**Hand-over after customer visit: welding robot**

The customer is a steel frame fabricator that runs its own welding cells and has its own fitters repair them. It needs a six-axis arc welding robot arm on a floor pedestal, with wire spool, wire feeder and torch on board, to serve two work tables. It wants a sound mid-priced machine. We expect to build 300 a year.

What it must do:
- Carry 6 kg at a 2 m reach, from the turning axis to the wrist centre. The load's centre lies up to 100 mm ahead of the tool flange and 80 mm off its axis.
- Turn through at least 300° on its stand, and make a half turn between tables within 2 s.
- Return to a point within ±0.1 mm.
- Keep the shoulder joint at least 1,050 mm above the floor, to reach over fixtures.
- Stand, with its anchors, on an 800 mm square of floor.
- Weigh less than the hall crane's 500 kg, complete.
- Resist welding dust and splashes: arm to IP54.
- Hold its pose when power fails, and keep its position counts for a year unpowered.
- End a full-speed runaway of any of the three main joints at a mechanical stop, with only cheap parts to replace.
- Let a fitter change a wrist motor without drawing out the cabling.

What it must fit:
- Foot: four M16 on a 320 mm square, as on the customer's other stands.
- Tool flange: ISO 9409-1-40-4-M6.
- Spool: 15 kg, 270 mm across, to ISO 544 (bore 50.5 to 53 mm, width 97 to 103 mm).
- Torch: 350 A, with a 42 mm holder. No welding current may pass through the arm's body or joints.
- Control cabinet: 220 V three-phase servo drives, 24 V for brakes, 5 V for encoders.

We are machine builders with a milling and a sheet metal shop. There is no money for press tools or permanent metal moulds.

**Design reasoning**

**What 6 kg at 2 m asks of the joints**

The reach is divided into a 165 mm shoulder offset, an 820 mm lower arm and a forearm of 1,025 mm, which runs 110 mm above the elbow axis. Stretched, this gives 165 + 820 + √(1,025² + 110²) = 2,016 mm.

The worst steady load is on the shoulder with the arm level. With estimated masses it is 9.81 × (lower arm 32 × 0.35 + elbow 28 × 0.85 + feeder 8 × 1.0 + forearm 12 × 1.45 + wrist 4 × 1.85 + load 6 × 2.06) ≈ 790 N m. At the elbow the same sum gives about 210 N m.

For the waist, I estimate 530 J in the stretched arm at 160°/s (2.79 rad/s), so its inertia is about 136 kg m². A start in 0.35 s needs 136 × 2.79 / 0.35 ≈ 1,080 N m. A half turn then takes 180/160 + 0.35 ≈ 1.5 s.

**Where the spool and feeder ride**

The shoulder drive is rated at 920 N m, which leaves 130 N m. The full spool with its bracket weighs about 21 kg. On the elbow it would add 21 × 9.81 × 0.9 ≈ 185 N m and overload the drive. It therefore hangs on the turret, behind the shoulder, and loads only the waist.

The feeder does go on the elbow. On the turret, it would have to push the wire along the whole arm through the torch cable.

The spool's place has a price. Its bracket and wire conduit take 10° of the arm's backward lean, which ends at 70°.

**One-sided arm, no linkage**

A parallel linkage could keep the elbow's motor and reducer at the shoulder. It would save 11.4 × 0.82 × 9.81 ≈ 92 N m, which the drive doesn't need, and add rods and bearings to maintain. I put the elbow drive in the elbow.

The lower arm stands on one side of the turret, and the shoulder motor sits coaxially on the other. The arm's outer side is a tunnel for the conduit and the welding bundle.

The torch cable, 26 mm thick, runs outside over a rod with two rings. Inside, it would need a much larger hollow roll joint, and a worn cable would mean opening the arm.

**Six drives**

All six joint motors are bought servos with spring-applied 24 V brakes, so the pose holds without power. Allowing for losses:

- Waist: 9.5 N m × 36.75 × 73/21, rated 970 N m and 2,450 peak. The hollow cycloidal reducer is also the waist bearing. Its steady tilting load is about 790 + 90 × 9.81 × 0.165 ≈ 940 N m, against 2,450. Starts add to this: the shoulder's peak of 2,690 N m alone would exceed it, so the controller must cap that torque, at a value still to be worked out. A coaxial motor would block the cable way, so the motor stands beside it and drives through a 21-tooth pinion.
- Shoulder: 9.5 N m × 121, rated 920 N m.
- Elbow: 3.2 N m × 121, rated 310 N m.
- Roll: a 50:1 strain wave unit behind 44 and 76 teeth, rated 39 N m. A crossed roller bearing of 80 × 165 × 22 mm carries the forearm.
- Bend and twist: strain wave units of 80:1 and 50:1, rated 18 and 11 N m. The load asks 6 × 9.81 × √(0.212² + 0.08²) ≈ 13 N m of the bend and 5 N m of the twist.

At 160°/s the waist motor turns at 26.7 × 127.75 ≈ 3,400 rpm, below its 4,000.

Both wrist motors lie across the fork and drive by toothed belts. This keeps the wrist narrow, and a motor comes out from the side.

**Stops that can be hit**

At the waist, peak torque presses on the stop with 2,450 / 0.198 ≈ 12.4 kN. The stop is a 26 mm mild steel pin in a bored socket. Struck about 51 mm above its root, it sees 630 N m. Its full plastic moment is 225 × 26³ / 6 ≈ 660 N m, so its skin yields, and 5% in hand on an estimated lever doesn't show that it stands. A full-speed hit should bend it about 23 mm, at 19 to 27 kN, and use up the 530 J. A bending test must confirm the pin's diameter for both before release. After a hit, a fitter takes off the connector plate, releases the set screw behind it and changes the pin.

Shoulder and elbow have C45 blocks with polyurethane buffers. A tenon takes each blow, so the screws only hold the block down. I estimate 42 kN at the shoulder and 16 kN at the elbow.

**Links at 300 a year**

Dies are excluded, and welding hollow links with curved cable ways would take many hours each. Sand casting needs only patterns and cores. It asks for draft, 3 mm of machining stock and rounded corners.

The crane limit leaves room for cast iron in the base and ductile iron in the turret, where weight doesn't load the shoulder. Lower arm, elbow, forearm, fork and wrist are A356 aluminium in T6. The screws that hold the lower arm to its two reducers bear on hardened washers.

The pedestal is cut S235 plate, welded. Its top is faced to 24 mm after welding, because welding distorts it. The 360 mm column leaves the four M16 threads inside its walls. A round dowel and a diamond pin place the robot, so a replacement returns to the same spot.

Panels and the feeder box are laser-cut sheet, bent where needed.

**Cables that twist, and a live torch**

Six leads pass through a 39 mm bore at the waist. Below it about 1 m lies in a loose coil, clamped at both ends, which takes 165° each way. A similar coil in the forearm takes the roll's 180°. The motors of elbow and wrist have in-line connectors beside them, with codings that prevent a swap within a room.

A 7.7 Ah cell at 0.7 mA keeps the encoder counts for 11,000 hours. Its holder opens from outside. During a change the board's capacitor takes over. Its size isn't in the model yet; 1 F would lose only 0.0007 × 600 = 0.42 V in ten minutes.

The torch mount stands on 16 mm of phenolic laminate, with sleeved screws, and the feed unit on a 20 mm laminate plate. No screw carries current across either.

**Assembly and repair**

The pedestal is anchored first. Base and turret go on with the waist reducer between them, then shoulder drive, lower arm, elbow with its roll joint, forearm, and the fork with the wrist built in. The spool's bracket goes on before the lower arm. Torch, spool and feeder follow last.

To change a wrist motor, the fitter removes a fork cover, loosens the motor's plate, slides it 5 mm toward the wrist, lifts off the belt, unscrews the plate and unplugs two connectors.

**Check against the brief**

- 6 kg at 2 m: the reach is met, at 2,016 mm. The load is within the drives' ratings by estimate; to be tested. The shoulder's margin is about 14% and must also carry the cables. The bend's margin, 18 against 13 N m, must also carry the wrist itself.
- Turning range: met, 330° against 300°.
- Half turn: about 1.5 s by estimate; to be tested.
- ±0.1 mm: to be tested.
- Shoulder height: met, 700 + 510 = 1,210 mm against 1,050.
- Floor space: met, 700 mm square against 800.
- Mass: about 380 kg by estimate; to be weighed.
- IP54: gaskets, lip seals and O-rings are in place; to be tested.
- Pose: every axis has a brake; holding is to be tested.
- Counts: met with a fresh cell, 11,000 hours against 8,760.
- Runaway: all three joints have stops, still to be tested, but the cheap repair is missed at the shoulder. Its blow is 42 × 0.132 ≈ 5.5 kN m, above the 4.9 that the waist bearing takes in an emergency stop. The waist reducer must be inspected after such a hit. Longer, softer buffers must bring the blow, with the arm's weight, below that limit; their length has to be worked out and may cost some lean. The need is also missed in the poses, described below, where the feeder strikes the spool before the elbow reaches its stop.
- Wrist motor change: the in-line connectors allow it, but reaching them through the fork's window is to be tested.
- Flange: met. Screw circle, recess and dowel hole are to the standard, and the front is turned to 50 mm over a length of 7 mm, because a tool that centres on the outside wouldn't go over the 64 mm rim behind it. Beside the sunk screws this leaves 25 − 21 − 3 = 1 mm of steel, which only centres: four M6 and the dowel carry the tool.
- Foot, spool, torch and cabinet supply: met, with four M16 on 320 mm, a 50.2 mm spindle for bores from 50.5 mm and a sprung retainer for widths of 97 to 103 mm, a 42 mm clamp, and 220, 24 and 5 V; the insulation against welding current is to be tested.
- Price: not costed; castings and bought drives have to be priced before release.

Two more weak spots stay open. The root of the lower arm's stop rib sees an estimated 140 MPa in that blow, against a yield of 165, and more at its surface; this needs a test. If it broke, the arm would run on. The longer buffers relieve it too: they must hold the blow to (4.9 − 0.94) / 0.132 = 30 kN, and so the root to 140 × 30 / 42 = 100 MPa. With the arm leaning back and the forearm swung over, the feeder can reach the spool, so the controller must block those poses. In a runaway it can't, so the elbow's stop must end that swing before the feeder reaches the spool at any lean; the angle has to be worked out, and costs reach to the rear.

I haven't drawn the longer buffers and the elbow's earlier stop into the model that follows. Both hold up its release.

design.py (build123d, millimetres) builds the pieces and their assembly, and ends with product, the parts list, where each made piece names the folder of its shop programs. Its other words: bodies: what moves as one, the first standing still; joins: how the copies of a body hold; joints: a tree, each at 0 in the pose drawn; couples: gears, screws, belts and cables; springs: their two ends; cables: drawn only; order: each copy with the way it comes from, and how far; show: about six seconds of the product at work; stands: false if it is held, hung or bolted down; mounted: what a wall, door or bench holds; in_place: wound, tied or threaded where it sits; yearly: how many are made in a year; spec: the ratings, loads, sizes and flows of such a product; drives: what moves each axis; tools: tool points with their payload; unit: two parts of one bought reducer or screw. Part 1 of 5:

FILE: design.py
"""Six-axis arc welding robot, 6 kg at 2 m, on its pedestal, with spool, wire feeder and torch."""
import math
from functools import cache

from build123d import *


PEDESTAL_H = 700
SHOULDER_OUT, SHOULDER_UP = 165, 510  # J2 from J1 and from the base face
ARM_L = 820  # J2 to J3
ELBOW_UP, FOREARM_L = 110, 1025  # J3 to the forearm's line, and along it to J5
FLANGE_AT = 112  # J5 to the tool flange
WAIST_TURN, ARM_LEAN, FOREARM_RISE, WRIST_BEND = 90, 40, 13.5, -107.5
WAIST_SWING, ELBOW_DOWN, ELBOW_RAISED = 165, 81, 155
ARM_FORWARD, ARM_BACK = 135, 70  # the spool's bracket and wire conduit take the last 10 degrees of the bare arm's 80 back, and the stop lug is cast for this range
OVERRUN = 1.5  # degrees from each end of J1, J2 and J3 to its buffer

# Shop sizes
DRAFT, STOCK, LEAD, FIT = 1.5, 3, 0.5, 0.04  # degrees; machining stock; lead-in chamfer; play of a spigot
PITCH = {3: 0.5, 4: 0.7, 5: 0.8, 6: 1, 8: 1.25, 10: 1.5, 12: 1.75, 16: 2}
CLEAR = {3: 3.4, 4: 4.5, 5: 5.5, 6: 6.6, 8: 9, 10: 11, 12: 13.5, 16: 18}
SINK = {3: 6, 4: 8, 5: 10, 6: 11, 8: 15, 10: 18, 12: 20}
HEAD = {3: (5.5, 2.5), 4: (7, 3), 5: (8.5, 4), 6: (10, 5), 8: (13, 6), 10: (16, 8), 12: (18, 10), 16: (24, 14)}  # ISO 4762: head, key
GASKET_T, PRESS = 0.8, 0.02  # PRESS: how much smaller than a dowel or a bearing its seat is
TENON_PLAY, EDGE_BREAK = 0.2, 0.5  # of a tenon or key across its slot; chamfer of the cut edges that a hand meets
# Beside a pilot or a round dowel, a diamond pin only clocks. Its head has a spigot's play and bears by two lands, so that its hole
# may lie 0.11 (12 mm pin), 0.09 (10 mm), 0.07 (8 mm) or 0.05 (6 mm) nearer or further
DIAMOND_LAND, DIAMOND_WAIST = 2, 0.7  # width of the lands; thickness across them, as a share of the diameter
WASHER_T, WASHER_D = {4: 0.8, 6: 3, 8: 1.6, 10: 1.6}, {4: 9, 6: 17, 8: 15, 10: 18}  # hardened, captive under the screws that bear on cast aluminium or plastic
NOTCH_W, NOTCH_DEEP = 6.35, 4  # zero marks: at an axis's zero, the notches of its two links are in line

UP = Align.CENTER, Align.CENTER, Align.MIN
FLIP = Rot(180, 0, 0)
TO_X, TO_Y, TO_FRONT = Location(Plane.YZ), Rot(-90, 0, 0), Location(Plane.XZ)  # turn z to +x, +y and -y


def circle(pcd, count, start=0):
    """Points on a bolt circle."""
    return [(pcd / 2 * math.cos(a), pcd / 2 * math.sin(a)) for a in (math.radians(start + 360 * k / count) for k in range(count))]


def corners(w, h, x=0, y=0):
    return [(x + i * w / 2, y + j * h / 2) for i, j in ((1, 1), (-1, 1), (-1, -1), (1, -1))]


def block(x0, x1, y0, y1, r=0):
    return [(x, y, r) if r else (x, y) for x, y in ((x0, y0), (x1, y0), (x1, y1), (x0, y1))]


def groups(rows, start):
    """Three groups of screws between a cycloidal reducer's cranks; a row is (circle, angles)."""
    return [p for k in range(3) for pcd, angles in rows for a in angles for p in circle(pcd, 1, start + 120 * k + a)]


def at(points, z=0, frame=Location(), down=False):
    """Places at points of a frame's level z, looking up or down."""
    return [frame * Pos(x, y, z) * (FLIP if down else Location()) for x, y in points]


def rim(angle, radius, z, down=False):
    """A place on a circle, with its x outward."""
    return Rot(0, 0, angle) * at([(radius, 0)], z, down=down)[0]


def clocking(point, z, frame, pivot=(0, 0)):
    """A diamond pin's place, with its x away from the pilot or round dowel at pivot."""
    return frame * Pos(*point, z) * Rot(0, 0, math.degrees(math.atan2(point[1] - pivot[1], point[0] - pivot[0])))


CENTRE = [(0, 0)]

# Pedestal
FLOOR_W, FLOOR_T, TOP_W = 700, 15.88, 405
FLOOR_OUTLINE, TOP_OUTLINE = (block(-w / 2, w / 2, -w / 2, w / 2, 6) for w in (FLOOR_W, TOP_W))
TOP_PLATE, TOP_T, TOP_PIN_DEEP = 25.4, 24, 16  # as cut, and as faced after welding, flat within 0.1; its dowel holes are blind
VENT_D, TOP_LAND = 200, 216  # the land round the vent takes the clamps for facing, and lies in the recess of the robot's foot
COLUMN_W, COLUMN_T = 360, 9.53  # the robot's four threads lie inside the walls
COLUMN_H = PEDESTAL_H - FLOOR_T - TOP_T
GUSSET_L, GUSSET_H = 183, 370
ANCHORS = corners(650, 650) + circle(650, 4)

# Saddles press cables on a flat face: the cables side by side, thread, span of the screws, width, height, and length along the cables.
# Their screws are set with thread locker, M6 at 2 N m and M4 at 0.7, which keeps the acetal under 20 MPa
WAIST_SADDLE = dict(cables=(9, 6, 6, 12, 9, 9), m=6, span=86, wide=104, high=24, long=18)
ROLL_SADDLE = dict(cables=(4, 5, 5, 4), m=4, span=54, wide=64, high=13, long=14)
BUNDLE_SADDLE = dict(cables=(26,), m=6, span=38, wide=52, high=30, long=20, tapped=True)
SQUEEZE, SADDLE_PLAY, SADDLE_WEB = 0.08, 1, 2.5  # a groove is shallower than its cable by this share, and wider by this play

# Base: 370 square, four holes on a 320 square, a dowel and a diamond pin
FOOT_W, FOOT_T = 370, 20
FOOT_HOLES, FOOT_DOWELS, LIFTING_HOLES = corners(320, 320), [(132, -170), (-132, -170)], corners(336, 230)
BASE_H, BASE_R, DECK_T = 215, 135, 22
BOX_W, BOX_END, BOX_H, BOX_ROOF = 204, 250, 184, 18
BOX_LUG, BOX_LUG_H = block(56, 78, 204, 245, 5), 29  # on the box's roof, below the sweep of the waist's dog
BOTTOM_D, BOTTOM_T, BOTTOM_DEEP, BOTTOM_SCREWS = 313, 1.9, 7.5, circle(297, 8, 22.5)  # cover in the underside
# The waist's stop is a mild steel pin. It stands the drive's peak torque (12 kN). The stretched arm at full speed brings 530 J and bends it
# about 23 mm at 19 to 27 kN, which keeps the shoulder's bearing under 4500 N m
STOP_PIN_R, STOP_PIN_D, STOP_PIN_TOP, STOP_SHANK_D, STOP_SHANK_L = 198, 26, 246, 32, 64
STOP_SOCKET, STOP_BOSS_R, STOP_BOSS_FOOT = Pos(0, STOP_PIN_R, BOX_H + 2), 38, 114
STOP_PIN = STOP_SOCKET * Pos(0, 0, -STOP_SHANK_L)
STOP_PIN_SCREW = Pos(0, STOP_PIN_R + STOP_SHANK_D / 2 + 16, 146) * TO_Y  # behind the connector plate
WAIST_BUMPER_D, WAIST_BUMPER_L, WAIST_BUMPER_TOP = 58, 36, 4  # the cap on the pin
WAIST_CLAMP = Pos(0, 98, 100) * FLIP  # the face of the rib on which the harness is clamped below J1
PANEL_SEAT = Pos(0, BOX_END, 100) * TO_Y * Rot(0, 0, 180)  # of the connector plate; its y is up
PANEL = PANEL_SEAT * Pos(0, 0, GASKET_T)
PANEL_W, PANEL_H, PANEL_T, PANEL_WINDOW = 184, 152, 4.76, (-74, 74, -61, 60, 4)
PANEL_SCREWS = corners(168, 112) + [(84, 0), (-84, 0)]
SOCKETS = [(-46, 0, 103), (6, 14, 83)]  # bulkhead housings of size 16B for power and 10B for signals: place, span of the screws
HOLDER_AT, HOLDER_D, HOLDER_SPAN, CELL_D, CELL_L = (54, 26), 32, 46, 26.2, 50  # holder for one C cell, opened from outside
HOLDER_SCREWS = [(HOLDER_AT[0], HOLDER_AT[1] + side * HOLDER_SPAN / 2) for side in (1, -1)]
SOCKET_SCREWS = [p for x, y, span in SOCKETS for p in corners(32, span, x, y)] + HOLDER_SCREWS
EARTH_STUD, EARTH_BOSS, EARTH_WASHER_T, EARTH_LUG_T = [(54, -16)], Pos(40, 198, 60) * TO_Y, 0.7, 1  # on the plate, and in the base
BOARD_W, BOARD_H, BOARD_T, BOARD_AT, STANDOFF_L = 76, 30, 1.6, (30, -44), 8
BOARD_HOLES = corners(BOARD_W - 8, BOARD_H - 8)
STANDOFFS = [(x + BOARD_AT[0], y + BOARD_AT[1]) for x, y in BOARD_HOLES]

# Cycloidal reducers, from the output face inward
WAIST_RV = dict(out=165, body=199, flange=250, near=36, far=56, length=75, m=10, sink=0, case=circle(233, 14), out_m=12, output=circle(142, 9), dowel=10, pin=circle(142, 1, 20), crank=26, cranks=circle(96, 3, 60), bore=48, ratio=36.75)
SHOULDER_RV = dict(out=182, body=208, flange=264, near=37, far=56, length=86, m=10, sink=10.5, case=circle(244, 12, 15), out_m=10, output=groups([(158, (-15, 0, 15)), (116, (-21, 0, 21))], 60), dowel=10, pin=circle(162, 1, 30), crank=38, cranks=circle(106, 3), bore=39, ratio=121)
ELBOW_RV = dict(out=138, body=150, flange=184, near=16, far=30, length=72, m=8, sink=0, case=circle(168, 12, 15), out_m=8, output=groups([(120, (-17, 0, 17)), (86, (-12, 12))], 0), dowel=8, pin=circle(120, 1, 36), crank=29, cranks=circle(80, 3, 60), bore=33, ratio=121)
PILOT, PIN_DEEP = 4, 13  # depth of the recess that centres a reducer's output, and of the holes for the dowel that clocks it

# Strain wave reducers, from the output face inward
ROLL_SW = dict(out=72, body=90, flange=115, near=12, far=21, proud=12, length=48.5, m=4, case=circle(102, 12), out_m=4, output=circle(57, 12), deep=6, shaft=35, end=54.5, ratio=50)
BEND_SW = dict(out=54, body=70, flange=92, near=30, far=35, proud=4, length=35, m=4, case=circle(82, 8), out_m=4, output=circle(42, 8, 22.5), deep=9, shaft=8, end=56, ratio=80)
TWIST_SW = dict(out=50, body=62, flange=82, near=9, far=16, proud=3, length=56, m=3, case=circle(72, 8, 22.5), out_m=3, output=circle(42, 8, 22.5), deep=7, shaft=8, end=90, ratio=50)
ROLL_INPUT_D, ROLL_INPUT_SCREWS = 42, circle(35.5, 6)

# AC servos with brake and absolute encoder
SERVO_130 = dict(frame=130, spigot=110, lip=6, m=8, holes=circle(145, 4, 45), flange=12, stator=86, brake=38, cap=44, shaft=22, reach=55, key=6, plug=22, outlets=(23, 17), cord=2)
SERVO_80 = dict(frame=80, spigot=70, lip=3, m=6, holes=circle(90, 4, 45), flange=8, stator=105, brake=35, cap=25, shaft=19, reach=35, key=6, plug=12, outlets=(22, 12), cord=1.5)
SERVO_60 = dict(frame=60, spigot=50, lip=3, m=5, holes=circle(70, 4, 45), flange=7, stator=70, brake=30, cap=20, shaft=14, reach=30, key=5, plug=10, outlets=(19, 10), cord=1.5)
SERVO_40 = dict(frame=40, spigot=30, lip=2.5, m=4, holes=circle(46, 2, 45), flange=5, stator=62, brake=28, cap=20, shaft=8, reach=25, key=0, plug=5.5, outlets=(18, 10))
MOTOR_PLUG_GRIP, MOTOR_PLUG_L = 10, 26  # the plugs of the two large motors
FLAT = 0.5  # depth of the flat for a set screw

# Waist; heights from the base face
WAIST_OUT = BASE_H - PILOT
WAIST_SEAT = WAIST_OUT + WAIST_RV["far"]
SKIRT_AT, DRUM_R, DRUM_TOP, WAIST_PAD = BASE_H + 2, 135, 365, 368
WAIST_MODULE, CENTRE_TEETH, PINION_TEETH = 2, 73, 21
WAIST_MOTOR_X = -WAIST_MODULE * (CENTRE_TEETH + PINION_TEETH) / 2
PINION_AT, PINION_L, PINION_FACE, PINION_NOSE = 312, 50, 21, (12.4, 1.5)  # only the nose touches the shoulder of the motor's shaft
CENTRE_BEARING_AT, WAIST_SEAL_AT = 336, 349
CENTRE_JOURNAL, CENTRE_SEAT, CENTRE_SEAT_DEEP = 60.008, 78.015, 10.3  # k5 for the inner ring, which turns, and a sliding H7 for the outer
TUBE_D, TUBE_BORE, TUBE_COLLAR, TUBE_FROM, TUBE_TO = 45, 39, 60, 186, 360  # cable tube
COLLAR_TOP, COLLAR_SEAT = 2.3, 5.3  # below the reducer, which presses an O-ring of 3 on the collar
WAIST_LEADS = [(-10, 3, 9), (-10, -7, 6), (1, 11, 9), (11, 6, 6), (1, -10, 12), (12, -4, 9)]  # place in the tube, diameter
WAIST_ROW, WAIST_LEVELS = (5, 3, 1, 4, 0, 2), (76, 76, 100, 94, 106, 94)  # their order in the saddle, encoders apart from power, and their heights where they gather
# From the tube down to the saddle they lie in a loose coil, untwisted at the middle of J1's range: 1 m takes its 165 degrees each way
WAIST_COIL = [(0, 0, TUBE_FROM), (0, -12, 142), (-12, -38, 94), (-46, -24, 52), (-50, 35, 36), (0, 78, 34), (66, 66, 34), (98, 0, 36), (75, -66, 42), (10, -100, 52), (-55, -88, 66), (-92, -35, 80), (-68, 14, 90), (-14, 52, 94)]
BUSH_L = 8
CONDUIT_BORE, CONDUIT_LEADS = 28, [(0, -5.5, 12), (0, 7, 9)]  # the two trunks in the insert that seals each fitting
LUG_FACE = 80  # the lug for the spool bracket and the conduit
LUG = Pos(0, -LUG_FACE, 0) * TO_FRONT
LUG_OUTLINE = [(-74, 335), (52, 335), (44, 412, 24), (-14, 458, 18), (-50, 452, 18), (-74, 410, 12)]
LUG_SCREWS, LUG_CONDUIT = [(-26, 436), (-56, 402)], [(16, 397)]
LUG_PLATE, LUG_PLATE_T = [(-75, 398, 10), (-52, 380, 10), (-8, 430, 10), (-20, 462, 10)], 4.76
WAIST_STOP_AT, BUFFER_X, BUFFER_H = 270, 178, 38  # the dog under the turret's ear
BUFFER_FLANGE, BUFFER_FLANGE_T, BUFFER_SCREWS = (-32, 34, -38, 38), 18, corners(34, 54, 1)
TENON_W, TENON_H, TENON_FROM = 19.05, 5, -24  # it lies in a slot of the ear and takes the blow
WAIST_STOP_SCREWS = [(x + BUFFER_X, y) for x, y in BUFFER_SCREWS]
WAIST_PLUGS = [(0, 312), (0, 338)]  # grease goes in above the reducer
WAIST_PLUG_FACE = Pos(0, DRUM_R + 7, 0) * TO_Y * Rot(0, 0, 180)
DRAIN_R, DRAIN_GROOVE, DRAIN_D = 48, (10, 3), 9  # and out below it, by a groove under its cranks
DRAIN_PLUG = Pos(1 - BASE_R, 0, WAIST_OUT - 10) * TO_X * FLIP
WAIST_MARKS = rim(135, BASE_R - 4, BASE_H), rim(135 + WAIST_TURN, DRUM_R - 1, SKIRT_AT, True)

# Shoulder; levels along J2, toward the lower arm
RING_R, RING_FACE, SHOULDER_OUT_AT, SHOULDER_PAD = 145, 40, 76, -34
SHOULDER_SEAT = SHOULDER_OUT_AT - SHOULDER_RV["far"]
SHOULDER_PLUG = [(86, 0)]
# A stop block has x outward and stands at that radius. It carries the buffer (across and long, axis above the seat) for one end of the range; the other buffer is
# on the lower arm and meets the block's back. The tenon takes the blow, 42 kN at J2 and 16 kN at J3 from full speed, and the screws hold the block down
# The two lugs of a joint run into one rib, so that each backs the other; root is the radius with which they blend into the hub
SHOULDER_BLOCK = dict(radius=132, plan=(-20, 34, -23, 23), under=1, high=41, tenon=(3, 34, -23, 23, 3), deep=16, m=10, sink=12, screws=[(19, 11), (19, -11)], buffer=40, axis=21, lugs=[(23, 95), (33, 60)], root=12)
ELBOW_BLOCK = dict(radius=112, plan=(-16, 32, -18, 24), under=0, high=30, tenon=(-14, 15, -12, 18, 5.5), deep=7, m=8, sink=11, screws=[(22, 14), (22, -8)], buffer=30, axis=17, lugs=[(24, 65), (24, 65)], root=0)
SHOULDER_STOP = rim(-70, SHOULDER_BLOCK["radius"], RING_FACE)


def stop_face(stop):
    return Pos(0, stop["plan"][2], stop["axis"]) * TO_FRONT


def stop_back(stop):
    return Pos(0, stop["plan"][3] + stop["buffer"], stop["axis"]) * TO_FRONT


# Lower arm: x from J2 to J3, z away from the turret.
# A row is: x, half width, inner face, top of the flank, outer face, half width of the outer face
ARM_ROWS = [(-12, 101, 80, 168, 221, 49), (100, 88, 97, 174, 223, 43), (220, 72, 119, 188, 227, 35), (360, 61, 133, 201, 230, 29), (490, 57, 138, 206, 231, 27), (620, 58, 140, 210, 231, 29), (745, 62, 140, 213, 231, 32)]
ARM_WALL, ARM_RUN_OUT = 8, 75  # the radius with which the side walls run out into the elbow's boss
ARM_SIDE_WALLS = 2, 15, 10, ARM_WALL, ARM_WALL, ARM_WALL, 12  # row by row: they thicken inward at both mouths, whose rims bear the waist's swing, and the first fades into the hub beside its screws
HUB_R, HUB_FACE, BOSS_R, BOSS_FACE, ELBOW_OUT_AT = 104, 122, 80, 152, 116
ARM_PADS, ARM_PAD_FACE, ARM_PAD_SINK = (195, 555), 236, 6.5
ARM_CLAMPS = [Pos(x, 0, z) * Rot(0, 0, 90) * FLIP for x, z in zip(ARM_PADS, (214, 219))]  # the screws of each pad draw a saddle on the welding bundle, inside the tunnel
ARM_PAD_SCREWS = [(x, side * BUNDLE_SADDLE["span"] / 2) for x in ARM_PADS for side in (1, -1)]
ARM_PLUGS = circle(100, 1, 240), circle(84, 1, 60)

# Elbow: x along the forearm, y up, z toward the lower arm
ELBOW_SIDE, ELBOW_FRONT, ELBOW_TOP, BARREL_R, ELBOW_PAD, ELBOW_WALL = 86, 160, 232, 104, 24, 7
ELBOW_SEAT = ELBOW_OUT_AT - ELBOW_RV["far"]
LOBE_END, LOBE_TOP = 156, 108
COVER_H, COVER_FLANGE = 86, 8
COVER_SPOT_D, COVER_SPOT_DEEP = 11, 1.5  # spot faces under the screws' heads
COVER_SCREWS = [circle(190, 1, a)[0] for a in (180, 240, 300)] + [(146, 60), (90, 99), (-30, 94)]
SCALLOPS = [Pos(*point) * Rot(0, 0, outward) for point, outward in zip(COVER_SCREWS, (180, 240, 300, 0, 90, 108))]
ELBOW_CONDUIT, ELBOW_PLUG = [(5, 185)], [(0, -54)]
ELBOW_STOP = rim(24, ELBOW_BLOCK["radius"], ELBOW_SIDE)
ELBOW_SIDE_PAD, BARREL_RIB, BARREL_RIB_AT = block(80, 138, 128, 208, 28), block(90, 113, -7, 7, 5), Rot(0, 0, -43)
SERVICE_WINDOW, SERVICE_RIM, SERVICE_T = block(4, 134, 132, 206, 10), block(-8, 146, 116, 221, 10), 1.9  # over the roll motor and the plugs of the harness
SERVICE_SCREWS = [(x, y) for x in (12, 66, 120) for y in (124, 213.5)]
FEEDER_PAD, FEEDER_X, SPACER_L = 238, 50, 20
TRAY_SCREWS = corners(58, 90, 48, 0)
TRUNK_ENDS, TRUNK_END_AT = [(3, 177), (3, 194)], 46  # where the trunks of power and encoders each part into four leads
BRANCHES, BRANCH_SOCKET_AT, LEAD_PLUG_W, LEAD_PLUG_L, LEAD_SOCKET_L = [(-8, 168), (-6, 194), (7, 168), (9, 194)], -12, 10, 13, 14  # power and encoder of J3, then of J4
ENCODER_PLUG_D, ENCODER_NOSE_D, ENCODER_KEYS = 13, 9, {"A": (0, 120), "B": (0, 180)}  # the two motors of one room have codings A and B
CLAMP_PAD, CLAMP_PLATE_T, CLAMP_PLATE_SCREWS = block(-6, 56, 58, 78, 6), 3.04, [(4, 70), (46, 70)]  # carries the saddle on the fixed side of J4
CLAMP_PLATE = [(-4, 62, 4), (54, 62, 4), (54, 78, 4), (34, 96, 6), (34, 143, 4), (16, 143, 4), (16, 96, 6), (-4, 78, 4)]
ROLL_CLAMP = Pos(25, ELBOW_UP, ELBOW_PAD - CLAMP_PLATE_T) * Rot(0, 0, 90) * FLIP

# Where the stop blocks stand, seen from the lower arm, when they meet its lugs
SHOULDER_HITS = [Rot(0, 0, -90 - lean) * SHOULDER_STOP for lean in (ARM_BACK + OVERRUN, -ARM_FORWARD - OVERRUN)]
ELBOW_HITS = [Pos(ARM_L, 0, 0) * Rot(0, 0, rise - 90) * ELBOW_STOP for rise in (-ELBOW_DOWN - OVERRUN, ELBOW_RAISED + OVERRUN)]
ARM_BUFFERS = [SHOULDER_HITS[1] * stop_back(SHOULDER_BLOCK), ELBOW_HITS[1] * stop_back(ELBOW_BLOCK)]
STOP_LUG_GAP = 4  # over the block's seat
SHOULDER_MARKS = rim(102, RING_R - 4, RING_FACE), rim(12, RING_R + 1, RING_FACE + STOP_LUG_GAP, True)  # lower arm upright
ELBOW_MARKS = rim(222, BARREL_R - 7, ELBOW_SIDE), Pos(ARM_L, 0, 0) * rim(132, BARREL_R - 12, ELBOW_SIDE + STOP_LUG_GAP, True)  # forearm square to it

# Roll joint: z along the forearm from the elbow's front face, x up
CASE_BACK, CASE_FLANGE, CASE_NOSE, NOSE_R = 15, 22, 45, 84
CASE_OUTLINE = [(x, y, 18) for x, y in corners(212, 166, 14)]
CASE_SCREWS, CASE_DOWELS = [(-76, 66), (-76, -66), (103, 66), (103, -66)], [(-78, 0), (40, 71)]
ROLL_OUT = CASE_NOSE + ROLL_SW["far"]
ROLL_MODULE, ROLL_TEETH, ROLL_PINION_TEETH, ROLL_FACE = 1, 76, 44, 10
ROLL_PINION_FACE = 11, 23  # its teeth begin above the hub
ROLL_MOTOR_X = ROLL_MODULE * (ROLL_TEETH + ROLL_PINION_TEETH) / 2
ROLL_PLUGS = at([(-8, -11), (25, -11)], 83, TO_Y) + at([(-8, 11)], 83, TO_FRONT)  # grease in, air out, grease out
CROSS_BORE, CROSS_D, CROSS_W, CROSS_PITCH, CROSS_SINK = 80, 165, 22, 124, 5.4  # the crossed roller bearing that carries the forearm
ROLL_RING_SCREWS, ROLL_BEARING_SCREWS = circle(148, 10, 18), circle(97, 10, 18)
ROLL_RING_L, ROLL_RING_R, ROLL_RING_LIP = 14, 86, 4
ROLL_HUB_L, ROLL_HUB_GRIP, ROLL_HUB_R, ROLL_HUB_SINK = 36, 15, 76, 6
ROLL_MARKS = rim(0, ROLL_RING_R + 1, ROLL_RING_L + ROLL_RING_LIP), rim(0, ROLL_HUB_R, ROLL_HUB_L)
SLEEVE_D, SLEEVE_BORE, SLEEVE_L = 25, 21, 104
TUBE_SPIGOT, ROOT_T, ROOT_SCREWS, END_T, END_R, END_SCREWS = 70, 14, circle(128, 8, 22.5), 10, 63, circle(114, 8, 22.5)
ROOT_DOWEL, END_DOWEL = circle(128, 1), circle(112, 1)
WRIST_LEADS = [(-3.5, -3.5, 5), (-3.5, 3.5, 4), (3.5, 3.5, 5), (3.5, -3.5, 4)]  # place in the sleeve, diameter
ROLL_ROW = 1, 0, 2, 3  # the groove of each in the saddle
ROLL_COIL_R, ROLL_COIL_TURNS, ROLL_COIL_FROM, ROLL_COIL_TO = 32, 3, -715, -325  # they lie coiled in the forearm, so that 1.07 m take J4's 180 degrees each way

# Fork: origin at the wrist centre, x along the forearm, z along J5
FORK_L, FORK_H, FORK_SIDE, CHEEK_R, FORK_FLOOR, FORK_SLOT, CHEEK_BOSS = 255, 52, 70, 62, 56, 47, 43
FOREARM_TUBE_L = FOREARM_L - FORK_L - ELBOW_FRONT - ROLL_OUT - ROLL_HUB_L
FORK_COVER_END, FORK_COVER_T, FORK_COVER_H = 224, 6, 17.2
FORK_COVER_SCREWS = [(x, side * 45.5) for x in (-208, -100) for side in (1, -1)] + circle(111, 1, 45) + circle(111, 1, -45)
BELT_PITCH, PULLEY_TEETH, BEND_BELT, TWIST_BELT = 3, 24, 149, 117  # HTD 3M, 447 and 351 long
BEND_MOTOR_X, TWIST_MOTOR_X = (-(n - PULLEY_TEETH) * BELT_PITCH / 2 for n in (BEND_BELT, TWIST_BELT))
PLATE_W, PLATE_H, PLATE_T, PLATE_SLOTS, PLATE_SLIDE = 42, 74, 4.76, corners(20, 64), 7
PLATE_SCREWS = [(x + 1.5, y) for x, y in PLATE_SLOTS]  # the motor slides 5 toward the wrist, to take the belt off, and 2 away
LEAD_SOCKETS = at([(-156, -35), (-140, -35)], 9) + at([(-171, -35), (-187, -35)], 9, FLIP)  # power and encoder of J5, then of J6
PULLEY_AT, PULLEY_L, PULLEY_SCREW, BELT_AT = 62, 20.2, 16.45, 6.35

# Wrist: x along J6, z along J5
WRIST_R, WRIST_SIDE, WRIST_NOSE_R, WRIST_NOSE, WRIST_CROWN = 54, 41, 45, 84, 72
BEND_OUT = FORK_FLOOR - BEND_SW["near"]
TWIST_OUT = WRIST_NOSE + TWIST_SW["far"]
WRIST_WALL, TRUNNION_SEAT, TRUNNION_D, TRUNNION_GRIP, TRUNNION_SCREWS = 8, 38, 52, 5, circle(60, 6)
BEVEL_MODULE, BEVEL_TEETH, BEVEL_BACK, BEVEL_SCREW = 1.25, 20, 23, 19
JOURNAL_D, SHAFT_END_D, SLIDING = 8.004, 7.99, 0.01  # the cross shaft is ground to k5 for the inner rings, which turn; the outer rings have this play (H6)
TRUNNION_BORES = [(19 + SLIDING, BEVEL_BACK + 1, BEVEL_BACK + 7), (16 + SLIDING, FORK_FLOOR - 3, FORK_FLOOR + 2)]  # ground seats of its bearings: diameter, from, to
SHAFT_FLATS = [(BEVEL_SCREW - 1, 7), (PULLEY_AT + PULLEY_SCREW, 7)]  # middle, length
BEND_MARKS = rim(90, CHEEK_R, FORK_SIDE), rim(90, WRIST_R, WRIST_SIDE)

# Tool flange: ISO 9409-1-40-4-M6
FLANGE_T, FLANGE_D, FLANGE_RECESS, FLANGE_GRIP = FLANGE_AT - TWIST_OUT, 64, 25, 7
FLANGE_FRONT_D, FLANGE_RIM = 50, 5  # a tool may centre on the front; the rim behind it, up to this level, covers the edge of the reducer's output
TOOL_SCREWS, TOOL_DOWEL = circle(40, 4, 45), circle(40, 1)
TWIST_MARKS = TO_X * rim(180, WRIST_NOSE_R, WRIST_NOSE), rim(180, FLANGE_D / 2, FLANGE_RIM)
MOUNT_DOWELS = [(0, 16), (0, -12)]  # unequal, so that the mount fits one way only
BUSH_HOLE, TOOL_BUSH_L = 8.2, 42  # no metal bridges the insulator: dowels end in it, screws run in bushes, which carry no load
INSULATING_WASHER_D, INSULATING_WASHER_T = 18, 3  # glass epoxy under each screw's steel washer: 52 MPa at the 9 kN of 10 N m
INSULATOR_T, ADAPTER_T, BRACKET_T, BRACKET_W = 16, 26, 14, 48
TORCH_AT, TORCH_TILT, TORCH_D, NECK_BEND = (196, 172), -7, 42, 32
CLAMP_FROM, CLAMP_L, CLAMP_BACK, CLAMP_FRONT, BRACKET_LEG = 10, 52, 42, 38, 16
CLAMP_SCREWS, PINCH_SCREWS, CLAMP_SLIT = [(22, 0), (50, 0)], [(30, 12), (30, 40)], 4.763
CLAMP_DOWELS, TORCH_KEY = [(30, 13), (30, -13)], rim(180, TORCH_D / 2 - 4, CLAMP_L)  # the torch's key lies in this notch, and its shoulder on the clamp

# Spool; places from J2
SPOOL_AT, SPOOL_BRACKET_T, SPOOL_W, SPOOL_D, SPOOL_BORE = (-512, 16), 7.94, 100, 270, 50.5  # ISO 544: bore 50.5 to 53, width 97 to 103
SPINDLE_D, SPINDLE_FLANGE, SPINDLE_SCREWS, SPOOL_COVER_T = 104, 12, circle(86, 3, 93), 2
SPINDLE_R, SPINDLE_END, SPINDLE_PIN = 25.1, 100, circle(32, 1)
RETAINER_HUB, RETAINER_L, RETAINER_FLOOR = 8, 18, 3
DRAG_WIRE, DRAG_D, DRAG_FREE, DRAG_FITTED, KNOB_STUD = 2, 18, 36, 27, 50  # 60 N, and 40 to 80 N over the spools' widths
GUIDE_AT, GUIDE_WAY, GUIDE_W, GUIDE_L, GUIDE_R = (-689, 106), 150, 86, 86, 12

# Feeder box: x along the forearm, y up from the underside of its tray
TRAY_L, TRAY_W, TRAY_H, TRAY_T = 290, 140, 32, 3.04
FRAME_L, FRAME_H, FRAME_T, HOOD_BEVEL = 275, 228, 1.9, (32, 42)
HOOD_SCREWS, TAB_SCREWS, TAB_W, CLINCH_HOLE = [(25, 17), (250, 17)], [(14, 12), (14, -46)], 24, 5.4
DOOR_FROM, DOOR_LOW, DOOR_GRIP, DOOR_OPEN = 6, 26, 8, 97  # its front edge stands out, as a grip
LATCH_AT, LATCH_HOLE = [(250, 16)], 8
HINGE_L, HINGE_Y, HINGE_LEAF, HINGE_T, HINGE_KNUCKLE, RIVET_AT, RIVET_PITCH = 180, 128, 12.5, 0.8, 3.4, 7.1, 60  # piano hinge
FEED_SCREWS, VALVE_SCREWS = corners(70, 40, 195, 20), [(125, -32), (125, -56)]
FEED_PLATE, FEED_PLATE_T, FEED_PLATE_SINK, FEED_PLATE_SCREWS = block(132, 258, -12, 52, 4), 20, 12, corners(108, 40, 195, 20)  # no screw passes from the live feed unit to the box
WIRE_Y, FEED_ROLL_X, FEED_ROLL_D = 118, 190, 40
FRONT_GROMMETS, REAR_GROMMETS = [(195, 42), (72, -22)], [(WIRE_Y, 0)]
BUNDLE_HOLE, ROD_HOLE = [(70, 37)], [(WIRE_Y, 36)]
STAND_X, STAND_H = 42, 53  # the welding bundle is clamped on this stand before it parts
STAND_SCREWS = [(STAND_X, side * BUNDLE_SADDLE["span"] / 2 - BUNDLE_HOLE[0][1]) for side in (1, -1)]
ROD_D, ROD_STRAIGHT, ROD_L, ROD_DROOP = 12, 330, 740, 4  # it runs through both end walls
RING_SPAN, RING_BACK, RING_T, RING_EYE, RING_PLACES = 36, 17, 14, 46, (485, 675)

# Frames of the links
BASE = Pos(0, 0, PEDESTAL_H)
RING = Pos(SHOULDER_OUT, 0, SHOULDER_UP) * TO_FRONT
SHOULDER = BASE * RING
ARM = SHOULDER * Rot(0, 0, 90 + ARM_LEAN)
ELBOW = ARM * Pos(ARM_L, 0, 0) * Rot(0, 0, FOREARM_RISE - 90 - ARM_LEAN)
FRONT = Pos(ELBOW_FRONT, ELBOW_UP, 0) * TO_X
ROLL = ELBOW * FRONT
FORK = ELBOW * Pos(FOREARM_L, ELBOW_UP, 0)
FAR_FORK = FORK * FLIP
WRIST = FORK * Rot(0, 0, WRIST_BEND)
TOOL = WRIST * TO_X
CLAMP = Pos(*TORCH_AT, 0) * Rot(0, 0, TORCH_TILT)
TORCH = WRIST * CLAMP
FEEDER = ELBOW * Pos(FEEDER_X, FEEDER_PAD + SPACER_L, 0)
SPOOL = SHOULDER * Pos(*SPOOL_AT, LUG_FACE) * FLIP


# Sketches and cutters that the pieces share

def outline(points, plane=Plane.XY):
    """A polygon; a third number rounds that corner."""
    spots, stretches = [Vector(p[:2]) for p in points], []
    for k, (spot, point) in enumerate(zip(spots, points)):
        back, on = (spots[k - 1] - spot).normalized(), (spots[(k + 1) % len(spots)] - spot).normalized()
        half, r = math.radians(back.get_angle(on)) / 2, point[2] if len(point) > 2 else 0
        stretches.append([spot + back * r / math.tan(half), spot + (back + on).normalized() * r * (1 / math.sin(half) - 1), spot + on * r / math.tan(half)] if r else [spot])
    edges = []
    for here, ahead in zip(stretches, stretches[1:] + stretches[:1]):
        if len(here) > 1:
            edges.append(Edge.make_three_point_arc(*here))
        edges.append(Edge.make_line(here[-1], ahead[0]))
    face = Face(Wire(edges))
    return plane * (face if face.normal_at().Z > 0 else -face)


def both_sides(points):
    """A half outline with its mirror image across x."""
    return points + [(p[0], -p[1], *p[2:]) for p in points[::-1] if p[1]]


def turned(points):
    """A body of revolution about z, from (radius, z) corners."""
    with BuildPart() as body:
        revolve(outline(points, Plane.XZ), Axis.Z)
    return body.part


def drafted(points, up, down=0, edge=0, draft=DRAFT):
    """An outline drawn up and down from its parting, with draft, and with rounded edges at the top and, if drawn down, at the bottom."""
    with BuildPart() as body:
        for height in filter(None, (up, -down)):
            extrude(outline(points), height, taper=draft)
        if edge:
            fillet([e for e in body.edges() if min(abs(e.center().Z - up), abs(e.center().Z + down) if down else 1) < 1e-3], edge)
    return body.part


def cut(tool, places):
    with Locations(*places):
        add(tool, mode=Mode.SUBTRACT)


def join(shape, places):
    with Locations(*places):
        add(shape)


def drilled(d, depth):
    return turned([(0, 0), (d / 2, 0), (d / 2, -depth), (0, -depth)])


def tap_drill(m):
    return round(m - PITCH[m] + 0.01, 1)


def tapped(m, depth):
    """A blind thread with the rest of its drilled hole."""
    r, floor = tap_drill(m) / 2, depth + 3 * PITCH[m]
    return turned([(0, 0), (m / 2, 0), (m / 2, -depth), (r, -depth), (r, -floor), (0, -floor - 0.6 * r)])


def pin_hole(d, depth):
    """A blind reamed hole."""
    return turned([(0, 0), (d / 2, 0), (d / 2, -depth), (0, -depth - 0.3 * d)])


def sunk(m, depth, sink):
    """A screw's hole with a counterbore."""
    return turned([(0, 0), (SINK[m] / 2, 0), (SINK[m] / 2, -sink), (CLEAR[m] / 2, -sink), (CLEAR[m] / 2, -depth), (0, -depth)])


def seat(d, depth):
    """A bore with its lead-in."""
    return turned([(0, 0), (d / 2 + LEAD, 0), (d / 2, -LEAD), (d / 2, -depth), (0, -depth)])


def o_ring_seat(s):
    """Diameter and depth of the step that holds the O-ring round a motor's spigot."""
    return s["spigot"] + round(2.7 * s["cord"], 1), round(0.78 * s["cord"], 2)


def motor_seat(s, depth):
    d, step = o_ring_seat(s)
    return turned([(0, 0), (d / 2, 0), (d / 2, -step), (s["spigot"] / 2, -step), (s["spigot"] / 2, -depth), (0, -depth)])


def faced(w, h=None):
    """The stock that is milled off above a round or an oblong face."""
    return Solid.make_box(w, h, 3 * STOCK, Plane((-w / 2, -h / 2, 0))) if h else Solid.make_cylinder(w / 2, 3 * STOCK)


def notch(depth=NOTCH_DEEP, length=12):
    """A slot that runs out along x from its round end."""
    with BuildPart() as slot:
        with BuildSketch():
            SlotCenterPoint((length / 2, 0), (length, 0), NOTCH_W)
        extrude(amount=-depth)
    return slot.part


def flank(module, teeth, radius, backlash):
    """Half a tooth's angle at that radius, for involutes of 20 degrees."""
    pressure = math.radians(20)
    roll = math.acos(min(module * teeth / 2 * math.cos(pressure) / radius, 1))
    return (math.pi / 2 - backlash / module) / teeth + math.tan(pressure) - pressure - math.tan(roll) + roll


def gear(module, teeth, start=0):
    """A spur gear's section, with a tooth at the angle start."""
    pitch = module * teeth / 2
    root, tip = pitch - 1.25 * module, pitch + module
    radii = [root + (tip - root) * f for f in (0.13, 0.3, 0.5, 0.75, 1)]
    side = [(root, flank(module, teeth, radii[0], 0.05 * module) + 0.26 * module / root)] + [(r, flank(module, teeth, r, 0.05 * module)) for r in radii]
    spot = lambda r, a, k: circle(2 * r, 1, start + 360 * k / teeth + math.degrees(a))[0]
    edges = []
    for k in range(teeth):
        rising, falling = ([Vector(spot(r, way * a, k)) for r, a in side] for way in (-1, 1))
        edges += [Edge.make_line(*rising[:2]), Edge.make_spline(rising[1:]), Edge.make_line(rising[-1], falling[-1]), Edge.make_spline(falling[:0:-1]), Edge.make_line(*falling[1::-1]), Edge.make_line(falling[0], spot(root, -side[0][1], k + 1))]
    return Face(Wire(edges))


def keyway(shaft, key, length):
    """DIN 6885 keyway in a hub, on the +x side."""
    return Solid.make_box(shaft / 2 + key / 2 - 0.2, key, length, Plane((0, -key / 2, 0)))


def folded(points, thickness, radius):
    """The section of a sheet bent along these inner corners, all turning left."""
    ways = [(Vector(b) - Vector(a)).normalized() for a, b in zip(points, points[1:])]
    outs = [Vector(w.Y, -w.X) for w in ways]
    shifts = [outs[0]] + [(a + b) / (1 + a.dot(b)) for a, b in zip(outs, outs[1:])] + [outs[-1]]
    outer = [tuple(Vector(p) + s * thickness)[:2] for p, s in zip(points, shifts)]
    bent = lambda line, r: [line[0], *((*p, r) for p in line[1:-1]), line[-1]]
    return bent(points, radius) + bent(outer, radius + thickness)[::-1]


# Pedestal: cut plate, welded

def make_floor_plate():
    with BuildPart() as plate:
        extrude(outline(FLOOR_OUTLINE), FLOOR_T)
        chamfer(plate.edges().group_by(Axis.Z)[-1], EDGE_BREAK)
        cut(drilled(20, FLOOR_T), at(ANCHORS, FLOOR_T))
        cut(drilled(VENT_D, FLOOR_T), at(CENTRE, FLOOR_T))  # vent of the column
    return plate.part


def make_column_wall():
    with BuildPart() as wall:
        extrude(outline(block(0, COLUMN_W - 2 * COLUMN_T, 0, COLUMN_H)), COLUMN_T)
    return wall.part


def make_gusset():
    with BuildPart() as gusset:
        extrude(outline([(0, 0), (GUSSET_L, 0), (GUSSET_L, 12), (14, GUSSET_H), (0, GUSSET_H)]), COLUMN_T)
    return gusset.part


def make_top_plate():
    with BuildPart() as plate:
        extrude(outline(TOP_OUTLINE), TOP_T)
        chamfer(plate.edges().filter_by(Plane.XY), EDGE_BREAK)
        Box(TOP_LAND, TOP_LAND, TOP_PLATE, align=UP)
        cut(drilled(VENT_D, TOP_PLATE), at(CENTRE, TOP_PLATE))
        cut(drilled(16, TOP_T), at(FOOT_HOLES, TOP_T))
        cut(pin_hole(12 - PRESS, TOP_PIN_DEEP), at(FOOT_DOWELS, TOP_T))
    return plate.part


# Cable saddles

def grooves(saddle):
    """Place, width and depth of each groove."""
    widths = [d + SADDLE_PLAY for d in saddle["cables"]]
    start = -(sum(widths) + SADDLE_WEB * (len(widths) - 1)) / 2
    return [(start + sum(widths[:k]) + k * SADDLE_WEB + w / 2, w, round(d * (1 - SQUEEZE), 1)) for k, (d, w) in enumerate(zip(saddle["cables"], widths))]


def saddle_screws(saddle):
    return circle(saddle["span"], 2)


def saddle_outline(saddle, high=None):
    return block(-saddle["wide"] / 2, saddle["wide"] / 2, 0, high or saddle["high"], 1)


def make_saddle(saddle):
    """It stands on z = 0, with the cables along y."""
    with BuildPart() as clamp:
        with BuildSketch(Plane.XZ):
            add(outline(saddle_outline(saddle)))
            for x, width, depth in grooves(saddle):
                with Locations((x, 0)):
                    SlotOverall(2 * depth, width, rotation=90, mode=Mode.SUBTRACT)
        extrude(amount=saddle["long"] / 2, both=True)
        cut(drilled(saddle["m"] if saddle.get("tapped") else CLEAR[saddle["m"]], saddle["high"]), at(saddle_screws(saddle), saddle["high"]))
    return clamp.part


def make_saddle_stand():
    with BuildPart() as stand:
        extrude(outline(saddle_outline(BUNDLE_SADDLE, STAND_H), Plane.XZ), BUNDLE_SADDLE["long"] / 2, both=True)
        cut(drilled(CLEAR[6], STAND_H), at(saddle_screws(BUNDLE_SADDLE), STAND_H))
    return stand.part


def make_clamp_plate():
    with BuildPart() as plate:
        extrude(outline(CLAMP_PLATE, Plane.XY.offset(ELBOW_PAD)), -CLAMP_PLATE_T)
        cut(drilled(CLEAR[5], CLAMP_PLATE_T), at(CLAMP_PLATE_SCREWS, ELBOW_PAD))
        cut(drilled(ROLL_SADDLE["m"], CLAMP_PLATE_T), at(saddle_screws(ROLL_SADDLE), 0, ROLL_CLAMP))
    return plate.part


# Base

@cache
def base_form():
    """The outside of the casting, with its stock."""
    with BuildPart() as base:
        join(drafted(block(-FOOT_W / 2, FOOT_W / 2, -FOOT_W / 2, FOOT_W / 2, 24), FOOT_T + STOCK + 1.5, edge=3), at(CENTRE, -STOCK))
        top = BASE_H + STOCK
        add(turned([(0, 0), (166, 0), (164, FOOT_T + 2), (148, FOOT_T + 3, 12), (BASE_R, top, 2), (0, top)]))
        join(drafted(block(-BOX_W / 2 - 3, BOX_W / 2 + 3, 40, BOX_END + 5.5, 10), BOX_H + STOCK, edge=6, draft=1), at(CENTRE, -STOCK))
        join(drafted(BOX_LUG, BOX_LUG_H + 2, edge=3), at(CENTRE, BOX_H - 2))
        join(turned([(0, -8), (STOP_BOSS_R + 0.5, -8), (STOP_BOSS_R, STOCK, 2), (0, STOCK)]), [STOP_SOCKET])
    return base.part


@cache
def base_room():
    """What the core forms."""
    with BuildPart() as room:
        under = BASE_H - DECK_T - 2
        add(turned([(0, -STOCK), (139, -STOCK), (125, under, 14), (19, under), (19, BASE_H + STOCK), (0, BASE_H + STOCK)]))
        join(drafted(block(-96, 96, 30, BOX_END - 12, 10), BOX_H - BOX_ROOF - FOOT_T, edge=8), at(CENTRE, FOOT_T))
        earth = EARTH_BOSS.position
        cut(drafted(block(-13, 13, -24, STOCK + 1, 4), earth.Z + 12 - FOOT_T + 1, edge=2), at([(earth.X, earth.Y)], FOOT_T - 1))
        cut(drafted(block(-STOP_BOSS_R + 2, STOP_BOSS_R - 2, STOP_PIN_R - STOP_BOSS_R, BOX_END, 20), 0, BOX_H - STOP_BOSS_FOOT, edge=5), at(CENTRE, BOX_H))  # round the stop pin's socket
        rib, half = WAIST_CLAMP.position, WAIST_SADDLE["span"] / 2 + 11
        cut(drafted(block(-half, half, -11.5, 11.5, 6), 0, under + 1 - rib.Z + STOCK, edge=3), at([(rib.X, rib.Y)], under + 1))
        extrude(outline(block(*PANEL_WINDOW), Plane(PANEL_SEAT).offset(-20)), 30)
    return room.part


WAIST_PIN = at(WAIST_RV["pin"], 0, Pos(0, 0, WAIST_OUT) * FLIP, True)

def make_base():
    with BuildPart() as base:
        add(base_form())
        add(base_room(), mode=Mode.SUBTRACT)
        cut(faced(600, 600), at(CENTRE, down=True))
        cut(faced(2 * BASE_R + 10), at(CENTRE, BASE_H))
        cut(faced(260, 260), [PANEL_SEAT])
        cut(seat(WAIST_RV["out"], PILOT), at(CENTRE, BASE_H))
        cut(drilled(TUBE_COLLAR + 1, COLLAR_SEAT), at(CENTRE, WAIST_OUT))
        cut(drilled(TUBE_D, 30), at(CENTRE, WAIST_OUT))
        cut(sunk(WAIST_RV["out_m"], 30, 4), at(WAIST_RV["output"], BASE_H - DECK_T - 4, down=True))
        cut(pin_hole(WAIST_RV["dowel"] - PRESS, PIN_DEEP), WAIST_PIN)
        cut(notch(), WAIST_MARKS[:1])
        # the way out for the waist's grease
        width, depth = DRAIN_GROOVE
        add(turned(block(DRAIN_R - width / 2, DRAIN_R + width / 2, WAIST_OUT - depth, WAIST_OUT)), mode=Mode.SUBTRACT)
        cut(pin_hole(DRAIN_D, 11), at([(-DRAIN_R, 0)], WAIST_OUT))
        for tool in (faced(18), drilled(10, 12), pin_hole(DRAIN_D, BASE_R - DRAIN_R)):
            cut(tool, [DRAIN_PLUG])
        # the stop pin's socket, and the harness's clamp
        cut(faced(2 * STOP_BOSS_R + 4), [STOP_SOCKET])
        cut(seat(STOP_SHANK_D, STOP_SHANK_L), [STOP_SOCKET])
        cut(drilled(8, 18), [STOP_PIN_SCREW])
        cut(faced(WAIST_SADDLE["span"] + 30, 30), [WAIST_CLAMP])
        cut(tapped(WAIST_SADDLE["m"], 16), at(saddle_screws(WAIST_SADDLE), 0, WAIST_CLAMP))
        # bottom cover and earth point
        cut(drilled(BOTTOM_D + 3, BOTTOM_DEEP), at(CENTRE, down=True))
        cut(tapped(4, 7), at(BOTTOM_SCREWS, BOTTOM_DEEP, down=True))
        cut(faced(36), [EARTH_BOSS])
        cut(tapped(6, 13), [EARTH_BOSS])
        cut(drilled(CLEAR[16], 30), at(FOOT_HOLES, FOOT_T + 2))
        cut(faced(34), at(FOOT_HOLES, FOOT_T))
        cut(drilled(12, 30), at(FOOT_DOWELS, FOOT_T + 2))
        cut(drilled(10, 30), at(LIFTING_HOLES, FOOT_T + 2))
        cut(drilled(5, 19), at(PANEL_SCREWS, 0, PANEL_SEAT))
    return base.part


def make_stop_pin():
    """It bends just above its shank."""
    shank, r, top = (STOP_SHANK_D - FIT) / 2, STOP_PIN_D / 2, STOP_PIN_TOP - STOP_PIN.position.Z
    with BuildPart() as pin:
        add(turned([(0, 0), (shank - 1, 0), (shank, 1), (shank, STOP_SHANK_L - 4), (r, STOP_SHANK_L + 2), (r, top - 1), (r - 1, top), (0, top)]))
    return pin.part


def make_connector_plate():
    with BuildPart() as plate:
        with BuildSketch():
            RectangleRounded(PANEL_W, PANEL_H, 5)
            for x, y, span in SOCKETS:
                with Locations((x, y)):
                    RectangleRounded(35, span - 18, 3, mode=Mode.SUBTRACT)  # cut-out of a bulkhead housing
        extrude(amount=PANEL_T)
        for d, points in ((CLEAR[5], PANEL_SCREWS), (4, SOCKET_SCREWS), (3, STANDOFFS), (6, EARTH_STUD), (HOLDER_D + 0.6, [HOLDER_AT])):
            cut(drilled(d, PANEL_T), at(points, PANEL_T))
    return plate.part


def round_cover(window, thickness):
    with BuildPart() as disc:
        add(turned(block(window / 2, BOTTOM_D / 2, 0, thickness)))
        cut(drilled(CLEAR[4], thickness), at(BOTTOM_SCREWS, thickness))
    return disc.part


def make_bottom_cover():
    return round_cover(0, BOTTOM_T)


def make_bottom_gasket():
    return round_cover(BOTTOM_D - 33, GASKET_T)


def flat_cover(edge, window, thickness, m, screws):
    with BuildPart() as flat:
        with BuildSketch():
            add(outline(edge))
            if window:
                add(outline(window), mode=Mode.SUBTRACT)
        extrude(amount=thickness)
        cut(drilled(CLEAR[m], thickness), at(screws, thickness))
    return flat.part


def make_panel_gasket():
    return flat_cover(block(-PANEL_W / 2, PANEL_W / 2, -PANEL_H / 2, PANEL_H / 2, 5), block(*PANEL_WINDOW), GASKET_T, 5, PANEL_SCREWS)


def make_battery_board():
    with BuildPart() as board:
        Box(BOARD_W, BOARD_H, BOARD_T, align=UP)
        cut(drilled(3.2, BOARD_T), at(BOARD_HOLES, BOARD_T))
    return board.part


def make_cable_tube():
    r, bore, low, top = (TUBE_D - FIT) / 2, TUBE_BORE / 2, TUBE_FROM - WAIST_OUT, TUBE_TO - WAIST_OUT
    with BuildPart() as tube:
        add(turned([(bore + 1, low), (r - 1, low), (r, low + 1), (r, -COLLAR_SEAT), (TUBE_COLLAR / 2, -COLLAR_SEAT), (TUBE_COLLAR / 2, -COLLAR_TOP), (r, -COLLAR_TOP), (r, top - 2.5), (r - 1, top), (bore + 1, top), (bore, top - 1), (bore, low + 1)]))
    return tube.part


# Turret

@cache
def turret_form():
    """The outside of the casting, with its stock. It is parted at y = 0."""
    with BuildPart() as turret:
        low = SKIRT_AT - STOCK
        add(turned([(0, low - 3), (DRUM_R, low), (DRUM_R, 276, 8), (DRUM_R + 7, 283, 2), (DRUM_R + 7, 288, 2), (DRUM_R, 295, 8), (DRUM_R - 1, DRUM_TOP - 5, 19), (0, DRUM_TOP + 1)]))
        face, back = RING_FACE + STOCK, SHOULDER_PAD - STOCK
        join(turned([(0, face), (RING_R - 1.2, face), (RING_R, -5, 6), (120, -14, 12), (104, back, 3), (0, back)]), [RING])
        join(drafted([(-20, 130), (22, 130), (12, 186, 8), (-10, 186, 8)], 24, 4, 3), [RING * Rot(0, 0, -5)])  # lug on top of the ring
        join(drafted([(112, -66), (168, -42, 12), (168, 42, 12), (112, 66)], face, 4), [RING * Rot(0, 0, SHOULDER_STOP.orientation.Z)])
        join(drafted([(-6, 330), (118, 300), (150, 362, 30), (200, 392), (120, 403, 60), (68, 450, 60), (50, 500), (25, 500), (25, 382, 8), (-6, 376)], 36, 66, 4), [TO_FRONT])  # neck
        join(drafted(block(WAIST_MOTOR_X - 68, WAIST_MOTOR_X + 72, 344, WAIST_PAD + STOCK + 2, 4), 66, 66, 2), [TO_FRONT])  # seat of the waist motor
        join(drafted([(120, WAIST_STOP_AT - STOCK), (213, WAIST_STOP_AT - STOCK), (213, 293, 6), (120, 312)], 39, 39), [TO_FRONT])  # carries the dog
        join(drafted(block(96, 145, 285, 318, 9), 0, 104), [TO_FRONT])  # boss beside it
        join(drafted(LUG_OUTLINE, 12 + STOCK), [LUG * Pos(0, 0, -12)])
        join(drafted(block(-15, 15, -13, 39, 14), 14 + STOCK), [WAIST_PLUG_FACE * Pos(*WAIST_PLUGS[0], -14)])
    return turret.part


@cache
def turret_rooms():
    """What the cores form: the waist's grease room with the hollow neck, and the shoulder's."""
    skirt, spigot = WAIST_RV["flange"] / 2 + 3.5, WAIST_RV["body"] / 2 - STOCK
    with BuildPart() as waist:
        add(turned([(0, 200), (skirt, 200), (skirt, WAIST_SEAT - STOCK), (spigot, WAIST_SEAT - STOCK), (spigot, 298, 4), (122, 298, 6), (122, DRUM_TOP - 14, 12), (50, DRUM_TOP - 11, 4), (48, CENTRE_BEARING_AT - STOCK), (20, CENTRE_BEARING_AT - STOCK), (20, 380), (0, 380)]))
        join(drilled(SERVO_130["spigot"] - 2 * STOCK, 20), at([(WAIST_MOTOR_X, 0)], 380))
        join(drilled(54, 50), at([(WAIST_MOTOR_X, 0)], 365))
        join(drafted([(56, 325), (106, 325), (106, 371, 10), (52, 419, 6), (35, 419, 6), (35, 378, 6), (56, 378)], 26, 56, 4), [TO_FRONT])  # 11 of iron stay between it and the shoulder's recess
        cut(drilled(24, 20), at([(WAIST_MOTOR_X + x, y) for x, y in SERVO_130["holes"] if x > 0], DRUM_TOP - 2))  # bosses under the motor's inner screws
    with BuildPart() as shoulder:
        r, floor = SHOULDER_RV["body"] / 2 - STOCK, SHOULDER_OUT_AT - SHOULDER_RV["length"] - 2 + STOCK
        flange, motor = SHOULDER_RV["flange"] / 2 - STOCK, SERVO_130["spigot"] / 2 - STOCK
        join(turned([(0, 50), (flange, 50), (flange, SHOULDER_SEAT + STOCK), (r, SHOULDER_SEAT + STOCK), (r, floor), (motor, floor), (motor, -45), (0, -45)]), [RING])
    return waist.part, shoulder.part


def make_turret():
    with BuildPart() as turret:
        add(turret_form())
        add(turret_rooms(), mode=Mode.SUBTRACT)
        # the waist's seats, from below
        cut(faced(2 * DRUM_R + 6), at(CENTRE, SKIRT_AT, down=True))
        cut(faced(WAIST_RV["flange"] + 3), at(CENTRE, WAIST_SEAT, down=True))
        cut(seat(WAIST_RV["body"], 36), at(CENTRE, WAIST_SEAT, down=True))
        cut(tapped(WAIST_RV["m"], 18), at(WAIST_RV["case"], WAIST_SEAT, down=True))
        cut(faced(104), at(CENTRE, CENTRE_BEARING_AT, down=True))
        for d, depth in ((CENTRE_SEAT, CENTRE_SEAT_DEEP), (73, 11.5), (62, WAIST_SEAL_AT + 8 - CENTRE_BEARING_AT), (TUBE_D + 3, 50)):
            cut(drilled(d, depth), at(CENTRE, CENTRE_BEARING_AT, down=True))
        cut(faced(72, 90), at([(BUFFER_X, 0)], WAIST_STOP_AT, down=True))
        extrude(outline(block(BUFFER_X + TENON_FROM - TENON_W / 2, 240, -TENON_W / 2, TENON_W / 2, 9.5), Plane.XY.offset(WAIST_STOP_AT)), TENON_H + 0.5, mode=Mode.SUBTRACT)
        cut(tapped(10, 15), at(WAIST_STOP_SCREWS, WAIST_STOP_AT, down=True))
        cut(notch(), [WAIST_MARKS[1], RING * SHOULDER_MARKS[0]])
        # the waist motor's seat
        motor = Pos(WAIST_MOTOR_X, 0, WAIST_PAD)
        cut(faced(150, 134), [motor])
        cut(motor_seat(SERVO_130, 8), [motor])
        cut(tapped(8, 12), at(SERVO_130["holes"], 0, motor))
        # the shoulder ring
        cut(faced(2 * RING_R + 4), at(CENTRE, RING_FACE, RING))
        cut(faced(70, 140), [RING * SHOULDER_STOP * Pos(6, 0, 0)])
        cut(drilled(SHOULDER_RV["flange"] + 1, RING_FACE - SHOULDER_SEAT), at(CENTRE, RING_FACE, RING))
        cut(seat(SHOULDER_RV["body"], SHOULDER_RV["length"] - SHOULDER_RV["far"] + 2), at(CENTRE, SHOULDER_SEAT, RING))
        cut(tapped(10, 19), at(SHOULDER_RV["case"], SHOULDER_SEAT, RING))
        slot, floor = SHOULDER_BLOCK["tenon"][3] + TENON_PLAY / 2, RING * SHOULDER_STOP * Pos(0, 0, -SHOULDER_BLOCK["deep"])
        extrude(floor * outline(block(-10, 50, -slot, slot)), SHOULDER_BLOCK["deep"], mode=Mode.SUBTRACT)
        cut(tapped(10, 18), at(SHOULDER_BLOCK["screws"], 0, floor))
        cut(faced(212), at(CENTRE, SHOULDER_PAD, RING, True))
        cut(motor_seat(SERVO_130, 30), at(CENTRE, SHOULDER_PAD, RING, True))
        cut(tapped(8, 12), at(SERVO_130["holes"], SHOULDER_PAD, RING, True))
        cut(drilled(10, 26), at(SHOULDER_PLUG, SHOULDER_PAD, RING, True))
        # the lug and the grease plugs
        cut(faced(150, 100), at([(-10, 422)], 0, LUG))
        cut(drilled(10, 13), at(LUG_SCREWS, 0, LUG))
        cut(drilled(32, 13), at(LUG_CONDUIT, 0, LUG))
        cut(faced(34, 56), at([(0, 325)], 0, WAIST_PLUG_FACE))
        cut(drilled(10, 24), at(WAIST_PLUGS, 0, WAIST_PLUG_FACE))
    return turret.part


def make_waist_pinion():
    bore, nose, hub = SERVO_130["shaft"] / 2, PINION_NOSE[0], PINION_L - PINION_NOSE[1]
    with BuildPart() as pinion:
        extrude(gear(WAIST_MODULE, PINION_TEETH, 180 / PINION_TEETH), PINION_FACE)
        add(turned([(0, PINION_FACE), (18, PINION_FACE), (18, hub - LEAD), (18 - LEAD, hub), (nose, hub), (nose, PINION_L), (0, PINION_L)]))
        cut(seat(2 * bore, PINION_L), at(CENTRE, PINION_L))
        add(keyway(2 * bore, SERVO_130["key"], PINION_L), mode=Mode.SUBTRACT)
    return pinion.part


def buffer_blade():
    """Its flanks meet the cap of the base's stop pin."""
    half = STOP_PIN_R * math.sin(math.radians(180 - WAIST_SWING - OVERRUN)) - WAIST_BUMPER_D / 2
    return block(*BUFFER_FLANGE[:2], -half, half, 2)


def buffer_tenon():
    return block(TENON_FROM, BUFFER_FLANGE[1], (TENON_PLAY - TENON_W) / 2, (TENON_W - TENON_PLAY) / 2, 2)


def make_waist_buffer():
    """The dog of the waist's stop. It strikes the pin at its top, 46 above the socket."""
    with BuildPart() as buffer:
        extrude(outline(block(*BUFFER_FLANGE, 4)), BUFFER_FLANGE_T)
        extrude(outline(buffer_blade()), BUFFER_H)
        extrude(outline(buffer_tenon()), -TENON_H)
        cut(sunk(10, BUFFER_FLANGE_T, 10.5), at(BUFFER_SCREWS, BUFFER_FLANGE_T))
    return buffer.part


def make_stop_block(s):
    """It ends the range both ways, between two lugs of the lower arm. The shoulder's stands on its tenon, and the elbow's round it."""
    with BuildPart() as stop:
        extrude(outline(block(*s["plan"], 3), Plane.XY.offset(s["under"])), s["high"] - s["under"])
        extrude(outline(block(*s["tenon"]), Plane.XY.offset(s["under"])), -s["deep"] - s["under"])
        cut(sunk(s["m"], s["high"] + s["deep"], s["sink"]), at(s["screws"], s["high"]))
        cut(tapped(8, 13), [stop_face(s)])
    return stop.part
